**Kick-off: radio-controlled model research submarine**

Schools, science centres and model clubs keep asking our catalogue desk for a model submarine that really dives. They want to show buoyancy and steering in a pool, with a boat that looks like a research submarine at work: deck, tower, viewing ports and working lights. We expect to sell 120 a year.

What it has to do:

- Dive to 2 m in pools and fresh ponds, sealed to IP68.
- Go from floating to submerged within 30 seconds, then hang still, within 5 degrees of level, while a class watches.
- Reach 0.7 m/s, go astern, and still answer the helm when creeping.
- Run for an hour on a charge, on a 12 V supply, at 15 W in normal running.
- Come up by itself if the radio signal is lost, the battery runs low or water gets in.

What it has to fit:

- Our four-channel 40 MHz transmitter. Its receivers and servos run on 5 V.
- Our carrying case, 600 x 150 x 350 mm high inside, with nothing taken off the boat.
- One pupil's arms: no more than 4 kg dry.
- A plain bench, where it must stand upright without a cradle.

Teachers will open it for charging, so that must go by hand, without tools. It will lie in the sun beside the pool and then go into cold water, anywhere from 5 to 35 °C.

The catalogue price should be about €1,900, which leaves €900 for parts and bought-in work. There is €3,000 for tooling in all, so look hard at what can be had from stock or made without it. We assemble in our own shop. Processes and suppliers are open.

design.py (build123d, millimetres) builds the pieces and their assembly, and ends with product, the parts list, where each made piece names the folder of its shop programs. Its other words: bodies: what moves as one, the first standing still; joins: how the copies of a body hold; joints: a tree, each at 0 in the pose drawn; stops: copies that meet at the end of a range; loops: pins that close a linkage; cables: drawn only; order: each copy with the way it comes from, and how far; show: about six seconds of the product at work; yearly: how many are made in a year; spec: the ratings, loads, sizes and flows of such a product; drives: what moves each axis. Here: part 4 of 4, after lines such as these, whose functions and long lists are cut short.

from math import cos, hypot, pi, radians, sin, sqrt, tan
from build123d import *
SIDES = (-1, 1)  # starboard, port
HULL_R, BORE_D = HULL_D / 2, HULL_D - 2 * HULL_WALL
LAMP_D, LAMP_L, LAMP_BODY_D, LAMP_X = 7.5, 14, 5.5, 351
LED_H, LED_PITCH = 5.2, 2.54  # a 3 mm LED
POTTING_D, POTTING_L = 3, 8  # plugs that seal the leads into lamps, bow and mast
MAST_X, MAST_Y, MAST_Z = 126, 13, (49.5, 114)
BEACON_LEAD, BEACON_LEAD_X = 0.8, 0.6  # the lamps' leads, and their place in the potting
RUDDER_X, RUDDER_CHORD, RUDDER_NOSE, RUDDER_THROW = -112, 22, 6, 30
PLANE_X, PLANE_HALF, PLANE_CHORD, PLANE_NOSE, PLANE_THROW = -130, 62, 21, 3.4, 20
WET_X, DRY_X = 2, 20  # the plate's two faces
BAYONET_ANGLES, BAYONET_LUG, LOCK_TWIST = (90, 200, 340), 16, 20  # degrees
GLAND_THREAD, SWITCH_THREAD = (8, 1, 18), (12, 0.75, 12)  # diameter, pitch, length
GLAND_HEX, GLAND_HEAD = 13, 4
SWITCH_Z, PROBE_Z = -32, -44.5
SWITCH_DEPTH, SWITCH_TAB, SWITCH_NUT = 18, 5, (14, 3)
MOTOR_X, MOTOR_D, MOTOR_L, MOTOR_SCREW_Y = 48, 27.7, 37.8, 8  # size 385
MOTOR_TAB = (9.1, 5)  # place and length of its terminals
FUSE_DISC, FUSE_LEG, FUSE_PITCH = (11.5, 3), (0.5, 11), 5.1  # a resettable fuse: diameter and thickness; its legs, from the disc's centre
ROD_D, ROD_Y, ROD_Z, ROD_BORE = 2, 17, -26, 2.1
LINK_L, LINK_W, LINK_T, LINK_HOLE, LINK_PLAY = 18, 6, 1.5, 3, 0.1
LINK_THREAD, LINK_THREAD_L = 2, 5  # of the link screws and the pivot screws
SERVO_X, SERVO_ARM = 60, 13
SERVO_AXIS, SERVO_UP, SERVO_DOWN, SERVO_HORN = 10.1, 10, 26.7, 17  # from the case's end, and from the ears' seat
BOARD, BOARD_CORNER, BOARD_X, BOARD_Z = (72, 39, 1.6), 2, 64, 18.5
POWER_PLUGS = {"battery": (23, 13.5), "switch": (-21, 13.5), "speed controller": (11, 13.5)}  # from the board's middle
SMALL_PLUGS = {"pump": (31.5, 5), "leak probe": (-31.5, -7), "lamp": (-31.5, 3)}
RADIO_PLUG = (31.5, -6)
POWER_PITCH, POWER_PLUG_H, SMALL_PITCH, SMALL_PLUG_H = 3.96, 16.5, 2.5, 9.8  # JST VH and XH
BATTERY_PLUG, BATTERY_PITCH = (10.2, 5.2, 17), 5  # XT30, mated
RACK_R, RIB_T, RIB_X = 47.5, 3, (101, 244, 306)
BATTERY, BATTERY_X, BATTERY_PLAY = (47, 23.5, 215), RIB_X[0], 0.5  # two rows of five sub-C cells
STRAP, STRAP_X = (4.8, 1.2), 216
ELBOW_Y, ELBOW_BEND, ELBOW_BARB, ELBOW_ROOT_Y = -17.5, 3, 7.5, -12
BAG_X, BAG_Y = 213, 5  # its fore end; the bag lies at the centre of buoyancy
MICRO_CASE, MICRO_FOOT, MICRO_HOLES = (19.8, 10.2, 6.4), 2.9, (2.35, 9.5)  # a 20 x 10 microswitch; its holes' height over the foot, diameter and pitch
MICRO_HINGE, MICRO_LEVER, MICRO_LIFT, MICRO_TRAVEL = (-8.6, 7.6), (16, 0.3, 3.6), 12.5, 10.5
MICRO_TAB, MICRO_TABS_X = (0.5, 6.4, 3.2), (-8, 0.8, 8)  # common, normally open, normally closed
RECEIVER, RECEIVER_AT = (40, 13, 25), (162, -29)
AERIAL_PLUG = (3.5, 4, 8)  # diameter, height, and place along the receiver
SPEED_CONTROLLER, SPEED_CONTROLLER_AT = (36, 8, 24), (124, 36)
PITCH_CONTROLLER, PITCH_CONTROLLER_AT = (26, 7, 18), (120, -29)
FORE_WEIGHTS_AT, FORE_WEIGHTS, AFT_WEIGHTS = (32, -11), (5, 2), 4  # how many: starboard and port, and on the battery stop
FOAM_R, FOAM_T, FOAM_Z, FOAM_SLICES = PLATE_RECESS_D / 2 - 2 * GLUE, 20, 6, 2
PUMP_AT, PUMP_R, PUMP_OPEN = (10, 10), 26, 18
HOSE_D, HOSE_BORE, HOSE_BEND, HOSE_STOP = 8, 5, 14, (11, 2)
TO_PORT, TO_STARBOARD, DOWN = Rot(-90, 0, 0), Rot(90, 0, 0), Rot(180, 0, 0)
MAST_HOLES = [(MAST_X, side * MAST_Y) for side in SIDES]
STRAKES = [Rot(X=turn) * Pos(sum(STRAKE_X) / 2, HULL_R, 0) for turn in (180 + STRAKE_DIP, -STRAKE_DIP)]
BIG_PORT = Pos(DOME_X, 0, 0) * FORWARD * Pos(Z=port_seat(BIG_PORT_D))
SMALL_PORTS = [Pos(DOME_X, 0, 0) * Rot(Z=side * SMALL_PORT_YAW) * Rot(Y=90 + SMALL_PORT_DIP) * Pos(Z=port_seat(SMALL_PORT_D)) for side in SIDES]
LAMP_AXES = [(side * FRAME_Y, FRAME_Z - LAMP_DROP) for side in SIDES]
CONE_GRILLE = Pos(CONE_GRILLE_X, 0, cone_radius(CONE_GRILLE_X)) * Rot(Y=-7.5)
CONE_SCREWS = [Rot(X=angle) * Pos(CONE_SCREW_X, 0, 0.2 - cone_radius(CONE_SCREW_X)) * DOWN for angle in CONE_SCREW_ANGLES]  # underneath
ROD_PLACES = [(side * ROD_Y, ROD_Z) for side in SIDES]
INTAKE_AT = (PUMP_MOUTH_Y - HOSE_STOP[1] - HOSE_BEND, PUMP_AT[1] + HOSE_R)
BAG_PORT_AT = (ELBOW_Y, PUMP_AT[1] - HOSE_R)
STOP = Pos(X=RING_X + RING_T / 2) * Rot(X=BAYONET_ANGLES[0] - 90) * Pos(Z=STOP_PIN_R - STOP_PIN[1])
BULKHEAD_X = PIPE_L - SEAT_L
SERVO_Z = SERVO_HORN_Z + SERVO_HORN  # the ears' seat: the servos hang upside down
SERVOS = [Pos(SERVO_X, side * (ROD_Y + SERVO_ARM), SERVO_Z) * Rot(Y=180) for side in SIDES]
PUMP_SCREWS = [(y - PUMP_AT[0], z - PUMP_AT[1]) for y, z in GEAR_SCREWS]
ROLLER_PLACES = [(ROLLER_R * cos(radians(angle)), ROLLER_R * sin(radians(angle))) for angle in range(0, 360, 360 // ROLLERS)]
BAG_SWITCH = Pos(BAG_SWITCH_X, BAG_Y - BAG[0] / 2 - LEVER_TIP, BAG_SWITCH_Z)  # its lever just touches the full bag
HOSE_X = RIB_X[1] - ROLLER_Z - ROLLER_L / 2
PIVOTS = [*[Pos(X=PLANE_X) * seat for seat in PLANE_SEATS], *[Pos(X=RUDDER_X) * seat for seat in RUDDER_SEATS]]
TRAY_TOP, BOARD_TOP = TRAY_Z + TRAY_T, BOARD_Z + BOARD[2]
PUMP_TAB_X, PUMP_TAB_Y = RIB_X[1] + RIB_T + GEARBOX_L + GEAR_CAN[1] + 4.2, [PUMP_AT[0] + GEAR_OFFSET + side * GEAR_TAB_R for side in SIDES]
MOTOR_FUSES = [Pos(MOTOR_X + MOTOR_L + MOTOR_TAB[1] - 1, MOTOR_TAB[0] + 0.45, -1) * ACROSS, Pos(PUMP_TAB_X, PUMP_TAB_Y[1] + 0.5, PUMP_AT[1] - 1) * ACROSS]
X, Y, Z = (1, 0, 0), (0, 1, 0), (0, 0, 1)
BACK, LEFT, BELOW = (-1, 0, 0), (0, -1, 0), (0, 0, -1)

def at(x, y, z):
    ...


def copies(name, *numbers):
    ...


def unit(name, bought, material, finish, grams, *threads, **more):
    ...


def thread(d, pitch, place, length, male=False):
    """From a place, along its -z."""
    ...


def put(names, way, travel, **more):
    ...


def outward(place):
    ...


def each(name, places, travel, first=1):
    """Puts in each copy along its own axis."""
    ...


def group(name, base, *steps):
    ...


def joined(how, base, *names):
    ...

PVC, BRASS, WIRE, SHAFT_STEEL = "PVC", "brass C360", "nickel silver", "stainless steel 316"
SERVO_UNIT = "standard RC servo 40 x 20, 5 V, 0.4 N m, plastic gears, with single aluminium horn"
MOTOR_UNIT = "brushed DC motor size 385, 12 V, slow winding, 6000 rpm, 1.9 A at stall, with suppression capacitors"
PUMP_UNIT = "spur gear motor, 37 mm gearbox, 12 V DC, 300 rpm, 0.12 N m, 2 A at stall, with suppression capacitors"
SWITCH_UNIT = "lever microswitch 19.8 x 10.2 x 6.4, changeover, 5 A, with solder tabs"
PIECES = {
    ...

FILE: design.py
    **unit("Switch nut", "panel nut M12 x 0.75, 14 across flats", BRASS, "nickel", 1.1, thread(*SWITCH_THREAD[:2], Pos(Z=SWITCH_NUT[1]), SWITCH_NUT[1])),
    **unit("Leak probe", "water leak sensor, two gold contacts, 5 V", "FR4", "green plastic", 1),
    **unit("Motor", MOTOR_UNIT, "steel", "zinc steel", 75, *[thread(2.5, 0.45, Pos(X=side * MOTOR_SCREW_Y), 3.6) for side in SIDES]),
    **unit("Motor shaft", MOTOR_UNIT, "steel", "steel", 0.5),
    **unit("Pump motor", PUMP_UNIT, "steel", "zinc steel", 153, *[thread(3, 0.5, Pos(*place), 3.6) for place in PUMP_SCREWS]),
    **unit("Pump shaft", PUMP_UNIT, "steel", "steel", 7),
    **unit("Servo", SERVO_UNIT, "PA6-GF30", "black plastic", 39),
    **unit("Servo output", SERVO_UNIT, "aluminium 6061-T6", "aluminium", 3, thread(LINK_THREAD, 0.4, Pos(0, SERVO_ARM, SERVO_HORN), LINK_THREAD_L)),
    **unit("Receiver", "RC receiver 40 MHz, 4 channels, 5 V, with aerial plug", "ABS", "black plastic", 17),
    **unit("Speed controller", "reversing speed controller for brushed motors, 12 V 10 A, without BEC", "ABS", "red plastic", 18),
    **unit("Pitch controller", "pitch controller with tilt sensor for model submarines, 5 V", "ABS", "blue plastic", 6),
    **unit("Battery", "NiMH battery pack 12 V 2.4 Ah, 10 sub-C cells", "steel", "green plastic", 550),
    **unit("Battery strap", "releasable cable tie 4.8 x 200", "PA6", "black plastic", 1.3),
    **unit("Battery plug", "AMASS XT30 plug and upright board socket, 2 ways, 15 A", "PA6", "yellow plastic", 1.8),
    **unit("Switch plug", "JST VH plug and board socket B2P3-VH, 3 ways with the middle pin left out, 10 A", "PA6", "white plastic", 1.9),
    **unit("Power plug", "JST VH plug and board socket, 2 ways, 10 A", "PA6", "white plastic", 1.5),
    **unit("Small plug", "JST XH plug and board socket, 2 ways, 3 A", "PA6", "white plastic", 0.6),
    **unit("Radio plug", "JST XH plug and board socket, 3 ways, 3 A", "PA6", "white plastic", 0.8),
    **unit("Hose", "silicone pump hose 5 x 8 with two stops", "silicone", "clear", 10, tube=HOSE_D),
    **unit("Hose clip", "spring hose clip 8 mm", "stainless spring steel 301", "stainless steel", 0.6),
    **unit("Ballast bag", "PVC film water bag 250 ml with barbed elbow port", PVC, "#bcd8e6 plastic", 14),
    **unit("Bag switch", SWITCH_UNIT, "PBT-GF30", "black plastic", 1.6), **unit("Bag switch lever", SWITCH_UNIT, "stainless spring steel 301", "stainless steel", 0.15),
    **unit("Bypass diode", "Schottky diode 1N5822, 40 V 3 A, DO-201", "bakelite", "black plastic", 1.1),
    **unit("Motor fuse", "resettable PTC fuse, radial, 60 V, holds 0.9 A, trips at 1.8 A", "bakelite", "#d9a520 plastic", 0.5),
    **unit("Propeller fuse", "resettable PTC fuse, radial, 30 V, holds 1.1 A, trips at 2.2 A", "bakelite", "#d9a520 plastic", 0.4),
    **unit("Battery pad", "self-adhesive EPDM foam pad 24 x 10 x 3", "foam", "black rubber", 0.1),
}

FOUR, THREE, TWO = (1, 2, 3, 4), (1, 2, 3), (1, 2)
WEIGHTS, FOAMS = copies("Trim weight", *range(1, sum(FORE_WEIGHTS) + AFT_WEIGHTS + 1)), copies("Trim foam", *range(1, FOAM_SLICES + 1))
BOARD_PLUGS = ["Battery plug-1", "Switch plug-1", "Power plug-1", *copies("Small plug", *THREE), "Radio plug-1"]
BODIES = {
    "hull": ["Hull pipe-1"],
    "stern": [*[f"{name}-1" for name in ("Stern plate", "Hull O-ring", "Stop pin", "Intake", "Main switch", "Switch nut", "Switch O-ring",
                                         "Seal housing", "Lip seal", "Drive carrier", "Motor", "Tail cone", "Cone grille", "Dive board", "Aft rib",
                                         "Pump rib", "Fore rib", "Nose pin", "Tray", "Battery strap", "Receiver", "Speed controller", "Pitch controller", "Battery",
                                         "Pump motor", "Pump housing", "Pump cover", "Hose", "Ballast bag", "Bag tank", "Bag switch", "Bypass diode", "Battery stop",
                                         "Battery pad", "Motor fuse", "Propeller fuse")],
              *[copy for name in ("Rod gland", "Gland bush", "Motor screw", "Fin", "Stabiliser", "Servo", "Pump screw", "Hose clip", "Leak probe",
                                  "Aft spacer", "Short spacer") for copy in copies(name, *TWO)],
              *[copy for name in ("Gland O-ring", "Bush", "Cone screw", "Cover screw", "Trim screw", "Trim nut") for copy in copies(name, *THREE)],
              *[copy for name in ("Rod O-ring", "Carrier screw", "Board screw", "Tie rod", "Skid", "Middle spacer", "Fore spacer", "Rack nut")
                for copy in copies(name, *FOUR)],
              *copies("Servo screw", *range(1, 9)), *BOARD_PLUGS, *WEIGHTS, *FOAMS],
    "switch lever": ["Bag switch lever-1"],
    # The dog bone floats in its cups, and the thrust washers lie loose on the shaft; all turn as one body
    "shaft line": ["Motor shaft-1", "Motor coupling-1", "Seal shaft-1", *copies("Drive cup", *TWO), "Dog bone-1", "Tail shaft-1", *copies("Thrust washer", *TWO),
                   "Collar-1", *copies("Set screw", *range(1, 6)), "Propeller-1", "Propeller pin-1"],
    "pump rotor": ["Pump shaft-1", "Pump rotor-1", "Set screw-6", *copies("Roller pin", *THREE)],
    **{f"roller {n}": [f"Roller-{n}"] for n in THREE},
}
JOINTS = [
    # A bayonet: at the end of its turn the stern pulls right out, with the rack; only the turn is a joint
    {"name": "hull lock", "type": "hinge", "on": "hull", "moves": "stern", "at": at(0, 0, 0), "axis": X, "range": [0, LOCK_TWIST],
     "holds_by": ["Hull O-ring-1", "Hull pipe-1"]},
    {"name": "propeller", "type": "hinge", "on": "stern", "moves": "shaft line", "at": at(RUDDER_X, 0, 0), "axis": X},
    {"name": "ballast pump", "type": "hinge", "on": "stern", "moves": "pump rotor", "at": at(HOSE_X, *PUMP_AT), "axis": X},
    {"name": "bag switch", "type": "hinge", "on": "stern", "moves": "switch lever", "at": at(*(BAG_SWITCH * Pos(*MICRO_HINGE, MICRO_CASE[2] / 2)).position), "axis": BELOW,
     "range": [0, MICRO_TRAVEL], "holds_by": "load"},
    *[{"name": f"roller {n}", "type": "hinge", "on": "pump rotor", "moves": f"roller {n}", "at": at(HOSE_X, PUMP_AT[0] + y, PUMP_AT[1] - z), "axis": X}
      for n, (y, z) in enumerate(ROLLER_PLACES, 1)],
]
LOOPS = []
for n, (name, blade, rod, x, axis, throw) in enumerate((("stern plane", "Stern plane-1", "Plane rod-1", PLANE_X, Y, PLANE_THROW),
                                                        ("rudder", "Rudder-1", "Rudder rod-1", RUDDER_X, Z, RUDDER_THROW)), 1):
    y, z = ROD_PLACES[n - 1]
    BODIES |= {name: [blade, f"Link screw-{n + 6}", *copies("Pivot screw", 2 * n - 1, 2 * n)], f"{name} outer link": [f"Link-{n + 2}"],
               f"{name} rod": [rod, f"Rod nut-{n}", *copies("Rod end", n, n + 2), *copies("Link screw", n, n + 2)], f"{name} inner link": [f"Link-{n}"],
               f"{name} horn": [f"Servo output-{n}", f"Link screw-{n + 4}"]}
    JOINTS += [{"name": name, "type": "hinge", "on": "stern", "moves": name, "at": at(x, 0, 0), "axis": axis, "range": [-throw, throw]},
               {"name": f"{name} rod", "type": "slide", "on": "stern", "moves": f"{name} rod", "at": at(WET_X, y, z), "axis": X},
               {"name": f"{name} outer link", "type": "hinge", "on": f"{name} rod", "moves": f"{name} outer link", "at": at(x + LINK_L, y, z), "axis": axis},
               {"name": f"{name} inner link", "type": "hinge", "on": f"{name} rod", "moves": f"{name} inner link", "at": at(SERVO_X - LINK_L, y, z), "axis": Z},
               {"name": f"{name} servo", "type": "hinge", "on": "stern", "moves": f"{name} horn", "at": at(*SERVOS[n - 1].position), "axis": Z}]
    LOOPS += [{"between": [f"{name} outer link", name], "at": at(x, y, z), "axis": axis},
              {"between": [f"{name} inner link", f"{name} horn"], "at": at(SERVO_X, y, z), "axis": Z}]

JOINS = [  # glue is slow epoxy, or solvent cement between PVC parts
    *joined("glue", "Hull pipe-1", "Bayonet ring-1", "Bow bulkhead-1", "Bow-1", "Keel lug-1", *copies("Strake", *TWO), "Deck-1", *copies("Bollard", *TWO),
            "Lifting eye-1", "Mast-1", "Aerial socket-1"),
    *joined("glue", "Keel bed-1", "Hull pipe-1", "Keel-1"), *joined("glue", "Ring pin-1", "Hull pipe-1", "Bayonet ring-1"),
    *joined("glue", "Bow-1", "Large port rim-1", *copies("Small port rim", *TWO), "Bow frame-1", "Frame strut-1", *copies("Potting", 2, 3)),
    ["Large pane-1", "Large port rim-1", "glue"], *[[f"Small pane-{n}", f"Small port rim-{n}", "glue"] for n in TWO],
    *joined("solder", "Bow frame-1", "Frame strut-1", *copies("Lamp bracket", *TWO)), *joined("solder", "Frame strut-1", "Hanger-1", "Camera bar-1"),
    *[[f"{name}-{n}", f"Bow lamp-{n}", "glue"] for n in TWO for name in ("Lamp bracket", "Lamp LED", "Lens")], *[[f"Potting-{n + 3}", f"Bow lamp-{n}", "glue"] for n in TWO],
    *joined("glue", "Camera-1", "Hanger-1", "Camera bar-1", "Lens-3"),
    *joined("solder", "Bow rail-1", *copies("Bow post", *FOUR), "Nose post-1"), *[[f"Tower post-{n}", f"Tower rail-{n}", "solder"] for n in TWO],
    *joined("glue", "Deck-1", "Tower-1", "Bow rail-1", *copies("Bow post", *FOUR), "Nose post-1", *copies("Tower rail", *TWO), *copies("Tower post", *TWO),
            *copies("Bollard", *TWO), *copies("Fairlead", *FOUR), *copies("Grille", *THREE), "Lifting eye-2", "Mast-1", "Aerial socket-1"),
    *[[f"Bollard bar-{n}", f"Bollard-{n}", "glue"] for n in TWO], *joined("glue", "Tower-1", "Hatch-1", "Hatch pin-1"),  # the hatch is for show, and stays shut
    *joined("glue", "Mast-1", "Potting-1", "Beacon LED-1", "Beacon collar-1"), *joined("glue", "Beacon glass-1", "Beacon collar-1", "Beacon cap-1"),
    ["Aerial-1", "Aerial socket-1", "solder"],
    *joined("glue", "Stern plate-1", "Seal housing-1", "Leak probe-1"), *[[foam, base, "glue"] for foam, base in zip(FOAMS, ["Stern plate-1", *FOAMS])],
    ["Stop pin-1", "Stern plate-1", "press"],
    *joined("press", "Seal housing-1", "Bush-1", "Lip seal-1"),
    *[[f"Gland bush-{n}", f"Rod gland-{n}", "press"] for n in TWO], *joined("press", "Pump rotor-1", *copies("Roller pin", *THREE)),
    *joined("press", "Tail cone-1", *copies("Bush", 2, 3)), *joined("glue", "Tail cone-1", *copies("Fin", *TWO), *copies("Stabiliser", *TWO), "Cone grille-1"),
    *joined("press", "Propeller pin-1", "Tail shaft-1", "Propeller-1"), *joined("glue", "Fore rib-1", "Nose pin-1", "Leak probe-2"),
    *joined("glue", "Aft rib-1", *copies("Skid", *FOUR)),  # to this rib only, so that the others still come off
    ["Bag switch-1", "Bag tank-1", "glue"], ["Bypass diode-1", "Bag switch-1", "solder"],
    ["Propeller fuse-1", "Motor-1", "solder"], ["Motor fuse-1", "Pump motor-1", "solder"],
    *joined("solder", "Dive board-1", *BOARD_PLUGS),
    ["Plane rod-1", "Rod end-1", "glue"], ["Rudder rod-1", "Rod end-2", "glue"],  # the outer ends are for trimming, and have lock nuts
    *[[f"Link screw-{n}", part, "glue"] for n, part in enumerate((*copies("Rod end", *FOUR), *copies("Servo output", *TWO), "Stern plane-1", "Rudder-1"), 1)],
    *joined("glue", "Stern plane-1", *copies("Pivot screw", 1, 2)), *joined("glue", "Rudder-1", *copies("Pivot screw", 3, 4)),
    *[[f"Set screw-{n}", part, "glue"] for n, part in enumerate((*copies("Motor coupling", 1, 1), *copies("Drive cup", *TWO), "Collar-1", "Pump rotor-1"), 1)],
    *joined("glue", "Motor-1", *copies("Motor screw", *TWO)), *joined("glue", "Pump motor-1", *copies("Pump screw", *TWO)),
    *joined("glue", "Tray-1", "Receiver-1", "Speed controller-1", "Pitch controller-1", "Bag tank-1"), ["Battery pad-1", "Battery-1", "glue"],
    *joined("press", "Hose-1", "Intake-1", "Ballast bag-1"), *joined("clamp", "Hose-1", *copies("Hose clip", *TWO)), ["Battery strap-1", "Battery-1", "tie"],
]

ORDER = [
    {"put": ["Hull pipe-1"]}, put("Bayonet ring-1", BACK, 20), put("Ring pin-1", BELOW, 8), put("Bow bulkhead-1", X, 25), put("Bow-1", X, 15),
    put(copies("Sealing washer", *TWO), X, 5), put(copies("Bow screw", *TWO), X, 25),
    *each("Large port rim", [BIG_PORT], 5), *each("Small port rim", SMALL_PORTS, 5), *each("Large pane", [BIG_PORT], 6), *each("Small pane", SMALL_PORTS, 6),
    put("Keel lug-1", BELOW, 5), {"put": ["Keel bed-1"], "in_place": "poured"}, put("Keel-1", BELOW, 20), put(copies("Keel screw", *TWO), BELOW, 10),
    *each("Strake", [place * TO_PORT for place in STRAKES], 5), put("Deck-1", Z, 45), put(copies("Lifting eye", *TWO), Z, 5),
    put(copies("Grille", *THREE), Z, 5), put(copies("Fairlead", *FOUR), Z, 6), put(copies("Bollard", *TWO), Z, 5), put(copies("Bollard bar", *TWO), Y, 20),
    put("Tower-1", Z, 8), put("Hatch-1", Z, 8), put("Hatch pin-1", Y, 14),
    group("mast", "Mast-1", put("Beacon LED-1", Z, 6), {"put": ["Potting-1"], "in_place": "poured"}, put("Beacon collar-1", Z, 10), put("Beacon glass-1", Z, 6),
          put("Beacon cap-1", Z, 3)),
    put("@mast", Z, 35),
    group("aerial", "Aerial socket-1", put("Aerial-1", Z, 10)), put("@aerial", Z, 35),
    group("bow rail", "Bow rail-1", put([*copies("Bow post", *FOUR), "Nose post-1"], BELOW, 5)), put("@bow rail", Z, 15),
    *[step for n in TWO for step in (group(f"tower rail {n}", f"Tower rail-{n}", put(f"Tower post-{n}", BELOW, 5)), put(f"@tower rail {n}", Z, 25))],
    group("bow frame", "Bow frame-1", put("Frame strut-1", BELOW, 5), put(["Hanger-1", *copies("Lamp bracket", *TWO)], BELOW, 5),
          put([*copies("Bow lamp", *TWO), "Camera-1"], BELOW, 8), put("Camera bar-1", Y, 40), put(copies("Lamp LED", *TWO), X, 12), put(copies("Lens", *THREE), X, 3)),
    put("@bow frame", X, 10), {"put": copies("Potting", 2, 3, 4, 5), "in_place": "poured"},
    # The stern is built on the bench, with the rack on it.
    *[group(f"gland {n}", f"Rod gland-{n}", put(f"Rod O-ring-{2 * n - 1}", BACK, 10), put(f"Rod O-ring-{2 * n}", BACK, 8), put(f"Gland bush-{n}", BACK, 5))
      for n in TWO],
    *[group(f"pushrod {n}", f"Rod end-{n}", put(f"Link-{n}", Z, 3), put(f"Link screw-{n}", Z, 8), put(rod, BACK, 6))
      for n, rod in enumerate(("Plane rod-1", "Rudder rod-1"), 1)],
    group("drives", "Drive carrier-1", put(["Motor-1", "Motor shaft-1"], X, 70), put(copies("Motor screw", *TWO), BACK, 8), put("Motor coupling-1", BACK, 28),
          put("Set screw-2", Z, 6), put("Seal shaft-1", BACK, 45), put("Set screw-1", Z, 6), put("Propeller fuse-1", Z, 8),
          *[put([f"Servo-{n}", f"Servo output-{n}"], BELOW, 30) for n in TWO], put(copies("Servo screw", *range(1, 9)), BELOW, 12)),
    group("board", "Dive board-1", put(BOARD_PLUGS, Z, 5)),
    group("rotor", "Pump rotor-1", put(copies("Roller pin", *THREE), BACK, 8)),
    group("pump", "Pump rib-1", put(["Pump motor-1", "Pump shaft-1"], X, 25), put("Pump housing-1", BACK, 20), put(copies("Pump screw", *TWO), BACK, 30),
          put("@rotor", BACK, 22), put("Set screw-6", LEFT, 15), put(copies("Roller", *THREE), BACK, 15), {"put": ["Hose-1"], "in_place": "threaded"},
          put("Pump cover-1", BACK, 5), put(copies("Cover screw", *THREE), BACK, 10), put("Ballast bag-1", LEFT, 10),
          {"put": ["Hose clip-2"], "in_place": "opened"}, put("Motor fuse-1", Z, 8)),
    group("tank", "Bag tank-1", put(["Bag switch-1", "Bag switch lever-1"], Z, 8), put("Bypass diode-1", Z, 5)),
    group("tray", "Tray-1", put(["Receiver-1", "Speed controller-1", "Pitch controller-1"], Z, 5), put("@tank", Z, 30)),
    group("battery stop", "Battery stop-1", put("Trim screw-3", X, 45), *[put(weight, BACK, 45) for weight in WEIGHTS[sum(FORE_WEIGHTS):]], put("Trim nut-3", BACK, 30)),
    group("fore rib", "Fore rib-1", put("Nose pin-1", X, 5), put("Leak probe-2", BACK, 5), put(copies("Trim screw", *TWO), X, 45),
          *[put(weight, BACK, 45) for weight in WEIGHTS[:sum(FORE_WEIGHTS)]], put(copies("Trim nut", *TWO), BACK, 35)),
    group("tail shaft", "Tail shaft-1", put("Drive cup-2", X, 10), put("Set screw-4", Z, 6), put("Thrust washer-1", BACK, 60)),
    group("tail", "Tail cone-1", put("Bush-2", X, 65), put("Bush-3", BACK, 10), *each("Fin", (Rot(), DOWN), 25), *each("Stabiliser", (TO_STARBOARD, TO_PORT), 25),
          *each("Cone grille", [CONE_GRILLE], 4), put("@tail shaft", X, 120), put("Thrust washer-2", BACK, 22), put("Collar-1", BACK, 20), put("Set screw-5", Z, 18),
          put("Propeller-1", BACK, 12), put("Propeller pin-1", Z, 28), put("Dog bone-1", X, 55)),
    group("stern", "Stern plate-1", put("Stop pin-1", outward(STOP), 22), put("Seal housing-1", BACK, 35), put("Bush-1", X, 10), put("Lip seal-1", BACK, 8),
          put([*copies("Gland O-ring", *THREE), "Switch O-ring-1"], BACK, 14), put("@gland 1", BACK, 32), put("@gland 2", BACK, 32), put("Intake-1", BACK, 45),
          put("Main switch-1", BACK, 38), put("Switch nut-1", X, 20), put("Leak probe-1", X, 5), put("Hull O-ring-1", X, 20), put("@pushrod 1", X, 135),
          put("@pushrod 2", X, 120), put("@drives", X, 45),
          put(copies("Carrier screw", *FOUR), X, 15),  # tightened with the shaft in its bush
          put(copies("Link screw", 5, 6), BELOW, 8), put("Drive cup-1", BACK, 10), put("Set screw-3", Z, 6),
          put("@board", Z, 10), put(copies("Board screw", *FOUR), Z, 10),
          put(copies("Tie rod", *FOUR), X, 12), put([*copies("Aft spacer", *TWO), *copies("Short spacer", *TWO)], X, 300), put("@battery stop", X, 225),
          put("Aft rib-1", X, 220), put(copies("Middle spacer", *FOUR), X, 215),
          put("@tray", X, 220), put("@pump", X, 300), {"put": ["Hose clip-1"], "in_place": "opened"}, put(copies("Fore spacer", *FOUR), X, 72),
          put(copies("Skid", *FOUR), X, 300), put("@fore rib", X, 55), put(copies("Rack nut", *FOUR), X, 8), put("Battery-1", X, 245), put("Battery pad-1", X, 5),
          {"put": ["Battery strap-1"], "in_place": "tied"}, *[put(foam, BACK, 30) for foam in FOAMS],
          put("@tail", BACK, 110), *each("Cone screw", CONE_SCREWS, 12), put(copies("Rod nut", *TWO), BACK, 8), put(copies("Rod end", 3, 4), BACK, 6),
          put("Rudder-1", BACK, 40), put("Stern plane-1", BACK, 30), *each("Pivot screw", PIVOTS, 12),
          put("Link-3", LEFT, 4), put(copies("Link screw", 3, 7), LEFT, 8), put("Link-4", BELOW, 4), put(copies("Link screw", 4, 8), BELOW, 8)),
    put("@stern", BACK, 335, turn={"at": at(0, 0, 0), "axis": X, "angle": LOCK_TWIST}),
]


def cable(d, colour, *points):
    """Each point is (x, y, z, direction), on the stern unless a body's name comes first."""
    points = [point if isinstance(point[0], str) else ("stern", *point) for point in points]
    return {"d": d, "finish": f"{colour} plastic", "through": [[body, at(x, y, z), list(way)] for body, x, y, z, way in points]}


def radio_lead(across, *points):
    """Three cores side by side: minus, 5 V and the pulse."""
    return [cable(RADIO_CORE, colour, *[(*(Vector(*point[:3]) + Vector(across) * core * RADIO_CORE), point[3]) for point in points])
            for core, colour in enumerate(("brown", "red", "orange"), -1)]


def into(socket, height, dx=0, dy=0):
    return BOARD_X + socket[0] + dx, socket[1] + dy, BOARD_TOP + height, BELOW

# Supply: ten NiMH cells, 12 V 2.4 Ah. Their plus runs through the dive board's 5 A fuse and the sealed main switch, which cuts every drive.
# 12 V rail, 4.7 A at most: the speed controller for the propeller motor (0.7 A, 1.9 at stall), the board's bridge for the pump motor (0.7 A, 2 at stall), the 5 V rail,
# and the beacon and both bow lamps, in series behind one resistor (12 mA). Each motor has a resettable fuse on its terminal, which a stall trips while the rest runs on.
# 5 V rail, 3 A, from the board's step-down converter: through the radio lead to the receiver, and on to the pitch controller and both servos (0.8 A each at stall).
# Receiver: channel 1 rudder servo, 2 pitch controller and stern plane servo, 3 speed controller, 4 dive board. The aerial has a lead of its own.
# Pump: its red lead runs through the bag switch's normally closed contact. The full bag opens it, whatever the controller does; the diode across it lets the pump empty.
# Dive board: two leak probes in parallel, one at each end of the bilge; a pressure sensor gauges the filling. There are no brakes or encoders.
# The board's controller is to empty the bag at a lost signal, a low battery or a leak; its program is not part of this design
# The leads of lamps and aerial have loops, so that the stern can be drawn until their plugs are in reach. The bow lamps' leads are glued along the bore, clear of the rack.
POWER_WIRE, THIN_WIRE, RADIO_CORE = 1.6, 1.1, 1
POLES = ((1, "red"), (-1, "black"))
SERVO_LEAD = (SERVO_X - SERVO_AXIS, ROD_Y + SERVO_ARM, SERVO_Z + SERVO_DOWN - 4)
RECEIVER_X, PITCH_X, CONTROLLER_X = (place[0] - 4 for place in (RECEIVER_AT, PITCH_CONTROLLER_AT, SPEED_CONTROLLER_AT))  # their rows of plugs
BEACON_LOOP = [(102.5, -4, 46, BACK), (55, -3, 46, BACK), (49, -9, 45.5, LEFT), (55, -15, 45, X), (76, -14, 45, X), (81, -12, 40.5, BELOW), (76, -9, 36, BACK),
               (42, 1, 37, BACK)]
LAMP_LEAD_R, LAMP_LEAD_X = BORE_D / 2 - 1, BULKHEAD_X - 1.5
SWITCH_TABS = [(BAG_SWITCH * Pos(x, -MICRO_FOOT - MICRO_TAB[1], MICRO_CASE[2] / 2)).position for x in MICRO_TABS_X[::2]]
FUSE_TIPS = [(place * Pos(X=-FUSE_PITCH)).position for place in MOTOR_FUSES]


def on_bore(x, angle, way=0):
    """A point of a lead that lies on the hull's bore; with a way, it runs round it."""
    y, z = cos(radians(angle)), sin(radians(angle))
    return "hull", x, LAMP_LEAD_R * y, LAMP_LEAD_R * z, (0, -way * z, way * y) if way else BACK


def from_lamp(side, pole):
    """From a leg of a bow lamp's LED, aft through the potting and the bulkhead."""
    y, z = LAMP_AXES[side > 0]
    return [("hull", x, y + pole * off, z, BACK) for x, off in ((LAMP_X + 3.8, LED_PITCH / 2), (LAMP_X + 2.2, LED_PITCH / 2), (LAMP_X + 1, BEACON_LEAD_X), (BULKHEAD_X + 1, BEACON_LEAD_X))]


def backwards(points):
    return [(*point[:-1], tuple(-v for v in point[-1])) for point in points[::-1]]


def down_mast(pole):
    return [("hull", MAST_X + 0.9 * pole, -MAST_Y, MAST_Z[1] - 4, BELOW), *[("hull", MAST_X + BEACON_LEAD_X * pole, -MAST_Y, MAST_Z[0] + z, BELOW) for z in (POTTING_L, 0)]]


def to_lamp_plug(pole):
    return [("hull", 119, -11 + (pole < 0), 45.5 - 0.5 * pole, BACK), *[(*(Vector(point[:3]) + Vector(pole, pole, pole) / 2), point[3]) for point in BEACON_LOOP],
            into(SMALL_PLUGS["lamp"], SMALL_PLUG_H, 0, 1.25 * pole)]


def to_pump_plug(pole):
    return [(165, -24, 17.5 + pole, BACK), (120, -24.5, 16 + pole, BACK), (110, -23.5, 15 + pole, (-1, 0.4, 0)), (104.5, -12, 14 + pole, Y), (104.5, 1 + pole, 26, Z),
            (100, 3 + pole, 35, BACK), into(SMALL_PLUGS["pump"], SMALL_PLUG_H, 0, 1.25 * pole)]


CABLES = [
    *[cable(POWER_WIRE, colour, (BATTERY_X, 14 + pole, -22, BACK), (BATTERY_X - 5.5, 13 + pole, -17, Z),
            (98, 8.5 + 1.5 * pole, -10.5, (1, -0.6, 1)), (102.5, 6 + 2 * pole, -4, Z), (102.5, 9 + 2 * pole, 22, Z), (98.5, 11 + 1.2 * pole, 35, (-0.5, 0, 1)),
            (92, 12.5 + pole, 43 + pole, BACK), into(POWER_PLUGS["battery"], BATTERY_PLUG[2], -BATTERY_PITCH / 2 * pole)) for pole, colour in POLES],
    *[cable(POWER_WIRE, "red", (WET_X + SWITCH_DEPTH + SWITCH_TAB, 2.5 * pole, SWITCH_Z, X), (35 - 2 * pole, 10, -36, Y), (26 - pole, 25, -24, Z),
            (25 - pole, 31, -3, Z), (25 - pole, 23, 26, Z), (33, 16 + pole, 42 - pole, X), into(POWER_PLUGS["switch"], POWER_PLUG_H, -POWER_PITCH * pole))
            for pole, _ in POLES],
    *[cable(POWER_WIRE, colour, (SPEED_CONTROLLER_AT[0] + 6 + 2 * pole, SPEED_CONTROLLER_AT[1], TRAY_TOP + SPEED_CONTROLLER[2], Z), (116, 36, 15 + pole, BACK),
            (102.5, 31, 14.5 + pole, (-1, -0.5, 0)), (94, 24, 25 + 2 * pole, (-0.5, 0, 1)), (83, 19, 41.5 + pole, (-1, -0.7, 0)),
            into(POWER_PLUGS["speed controller"], POWER_PLUG_H, -2 * pole))
            for pole, colour in POLES],
    *[cable(POWER_WIRE, colour, (*start, X), (98, 9, -1 + 2 * pole, (1, 1, 0)), (103.5, 19, -5 + 2 * pole, Y), (106, 31, -6 + 2 * pole, (0.5, 1, 0)),
            (113, 35.5, -6 + 2 * pole, X), (CONTROLLER_X, SPEED_CONTROLLER_AT[1], -6 + 2 * pole, X))
      for (pole, colour), start in zip(POLES, (FUSE_TIPS[0], (MOTOR_X + MOTOR_L + MOTOR_TAB[1], -MOTOR_TAB[0], 0)))],
    cable(THIN_WIRE, "red", (*FUSE_TIPS[1], BELOW), (PUMP_TAB_X, 3, 3, LEFT), (303, -14, 6, (0, -1, 0.6)), (292, -25, 14, BACK), (245, -27, 14, BACK),
          (212, -40, 14, (-1, -0.4, 0)), (SWITCH_TABS[1].X + 0.3, SWITCH_TABS[1].Y + 0.5, SWITCH_TABS[1].Z, BACK)),
    cable(THIN_WIRE, "red", (SWITCH_TABS[0].X - 0.3, SWITCH_TABS[0].Y + 0.5, SWITCH_TABS[0].Z, BACK), (175, -34, 18, (-0.7, 1, 0.2)), *to_pump_plug(1)),
    cable(THIN_WIRE, "black", (PUMP_TAB_X, PUMP_TAB_Y[0], PUMP_AT[1] + 1.5, Z), (303, -14, 17, LEFT), (290, -25, 16, BACK), (245, -25, 16, BACK),
          (208, -28, 19.5, BACK), (180, -28, 19.5, BACK), *to_pump_plug(-1)),
    *[cable(BEACON_LEAD, colour, (RIB_X[2] - 3.5, 3 * pole, PROBE_Z, BACK), *[(x, 3 * pole, z, BACK) for x, z in ((245, -43), (STRAP_X, -44), (103, -43))],
            (DRY_X + 3.5, 3 * pole, PROBE_Z, BACK)) for pole, colour in ((1, "blue"), (-1, "black"))],
    *[cable(THIN_WIRE, colour, (DRY_X + 3.5, 3 * pole, PROBE_Z, X), (29 + pole, -9, -41, LEFT), (24 + pole, -25, -24, Z), (23.5 + pole, -31, -3, Z),
            (24 + pole, -18, 21, (0, 0.6, 1)), (27.5, -11 + pole, 35, (1, 0.5, 0.3)), into(SMALL_PLUGS["leak probe"], SMALL_PLUG_H, 0, 1.25 * pole))
            for pole, colour in ((1, "blue"), (-1, "black"))],
    cable(BEACON_LEAD, "white", *down_mast(-1), *to_lamp_plug(1)),
    cable(BEACON_LEAD, "white", *from_lamp(-1, -1), *[on_bore(LAMP_LEAD_X, angle, -1) for angle in (190, 160, 130, 110)], on_bore(305, 101), on_bore(145, 101),
          ("hull", 132, -12, 46.5, BACK), *backwards(down_mast(1))),
    cable(BEACON_LEAD, "white", *from_lamp(-1, 1), *[on_bore(LAMP_LEAD_X, angle, 1) for angle in range(210, 340, 30)], *backwards(from_lamp(1, -1))),
    cable(BEACON_LEAD, "black", *from_lamp(1, 1), *[on_bore(LAMP_LEAD_X, angle, 1) for angle in (-10, 20, 50, 85)], on_bore(305, 98), on_bore(135, 98), *to_lamp_plug(-1)),
    cable(0.8, "white", ("hull", *MAST_HOLES[1], MAST_Z[0], BELOW), ("hull", 132, 12, 45, X), (185, 8, 45, X), (193, 0, 45, LEFT), (185, -8, 45, BACK),
          (156, -14, 41, (-1, -0.5, -0.3)), (149, -23.5, 33, (0, -1, -0.8)), (150, -27.6, 29.6, (0.3, -0.6, -1)), (154, -29, 25.5, (1, -0.3, -0.8)), (164, -31, 20, (1, 0, -0.6)),
          (RECEIVER_AT[0] + AERIAL_PLUG[2], RECEIVER_AT[1], TRAY_TOP + RECEIVER[2] + AERIAL_PLUG[1], BELOW)),
    *radio_lead(Z, (SERVO_LEAD[0], -SERVO_LEAD[1], SERVO_LEAD[2], BACK), (43, -36, 13, (0, -1, -0.7)), (52, -42.5, 8, X), (88, -42.5, 8, X),
                (103, -35, 3, (1, 0.4, -0.5)), (PITCH_X, PITCH_CONTROLLER_AT[1], -6, X)),
    *radio_lead(Z, (*SERVO_LEAD, BACK), (43, 36, 13, (0, 1, -0.7)), (52, 42.5, 8, X), (88, 42.5, 8, X), (101, 28, 8, LEFT), (106, 10, 7, LEFT), (106, -18, 7, LEFT),
                (118, -27, 5, X), (142, -27, 5, X), (RECEIVER_X, RECEIVER_AT[1] + 2, 3, X)),
    *radio_lead(Z, (PITCH_CONTROLLER_AT[0] + PITCH_CONTROLLER[0], PITCH_CONTROLLER_AT[1], -10, X), (RECEIVER_X, RECEIVER_AT[1], -10, X)),
    *radio_lead(Z, (CONTROLLER_X, SPEED_CONTROLLER_AT[1], 2, BACK), (112, 35, 2, BACK), (106, 27, 2, LEFT), (106, -19, 3.5, LEFT), (118, -29, 3.5, X),
                (142, -29, 3.5, X), (RECEIVER_X, RECEIVER_AT[1], -1, X)),
    *radio_lead((0, -0.7, 0.7), (RECEIVER_X, RECEIVER_AT[1] - 2, 3, BACK), (140, -31, 9, BACK), (118, -29, 10, BACK), (102, -16, 12, (0, 1, 0.5)), (102, -7, 22, Z),
                (102.5, -6, 30, Z), (99, -6, 35, BACK), into(RADIO_PLUG, SMALL_PLUG_H - 0.7)),
]

product = {
    "name": "Radio-controlled model research submarine",
    "yearly": 120,
    "pieces": PIECES,
    "bodies": BODIES,
    "joins": JOINS,
    "joints": JOINTS,
    "loops": LOOPS,
    "stops": [{"joint": "hull lock", "at": angle, "between": ["Stop pin-1", "Bayonet ring-1"]} for angle in (0, LOCK_TWIST)],
    "drives": [
        {"joint": "propeller", "by": ["Motor-1", "Motor shaft-1"], "rated": 0.011, "peak": 0.034, "speed": 24600},
        {"joint": "stern plane", "by": ["Servo-1", "Servo output-1"], "rated": 0.25, "peak": 0.8, "speed": 160},
        {"joint": "rudder", "by": ["Servo-2", "Servo output-2"], "rated": 0.17, "peak": 0.5, "speed": 270},
        {"joint": "ballast pump", "by": ["Pump motor-1", "Pump shaft-1"], "rated": 0.12, "peak": 0.42, "speed": 1800},
    ],
    "cables": CABLES,
    "order": ORDER,
    "show": [
        {"light": True, "seconds": 0.3},
        {"move": {"propeller": 1080, "ballast pump": 360, "stern plane": -PLANE_THROW}, "seconds": 1.4, "steady": True},
        {"move": {"propeller": 2160, "ballast pump": 720, "rudder": RUDDER_THROW, "stern plane": 0}, "seconds": 1.4, "steady": True},
        {"move": {"propeller": 3240, "rudder": -RUDDER_THROW}, "seconds": 1.4, "steady": True},
        {"move": {"propeller": 4320, "ballast pump": 360, "rudder": 0, "stern plane": PLANE_THROW}, "seconds": 1.4, "steady": True},
        {"move": {"propeller": 5040, "ballast pump": 0, "stern plane": 0}, "seconds": 0.9, "steady": True},
    ],
    "spec": {
        "grams": 3588,
        "volts": 12, "watts": 15, "run_hours": 1, "ip": 68,
        "flows": [{"of": "water", "bar": 0.3, "in": at(WET_X - GLAND_HEAD + 1, *INTAKE_AT), "out": at(BAG_X - 5, ELBOW_ROOT_Y, BAG_PORT_AT[1]), "bore": 3.5}],
    },
}
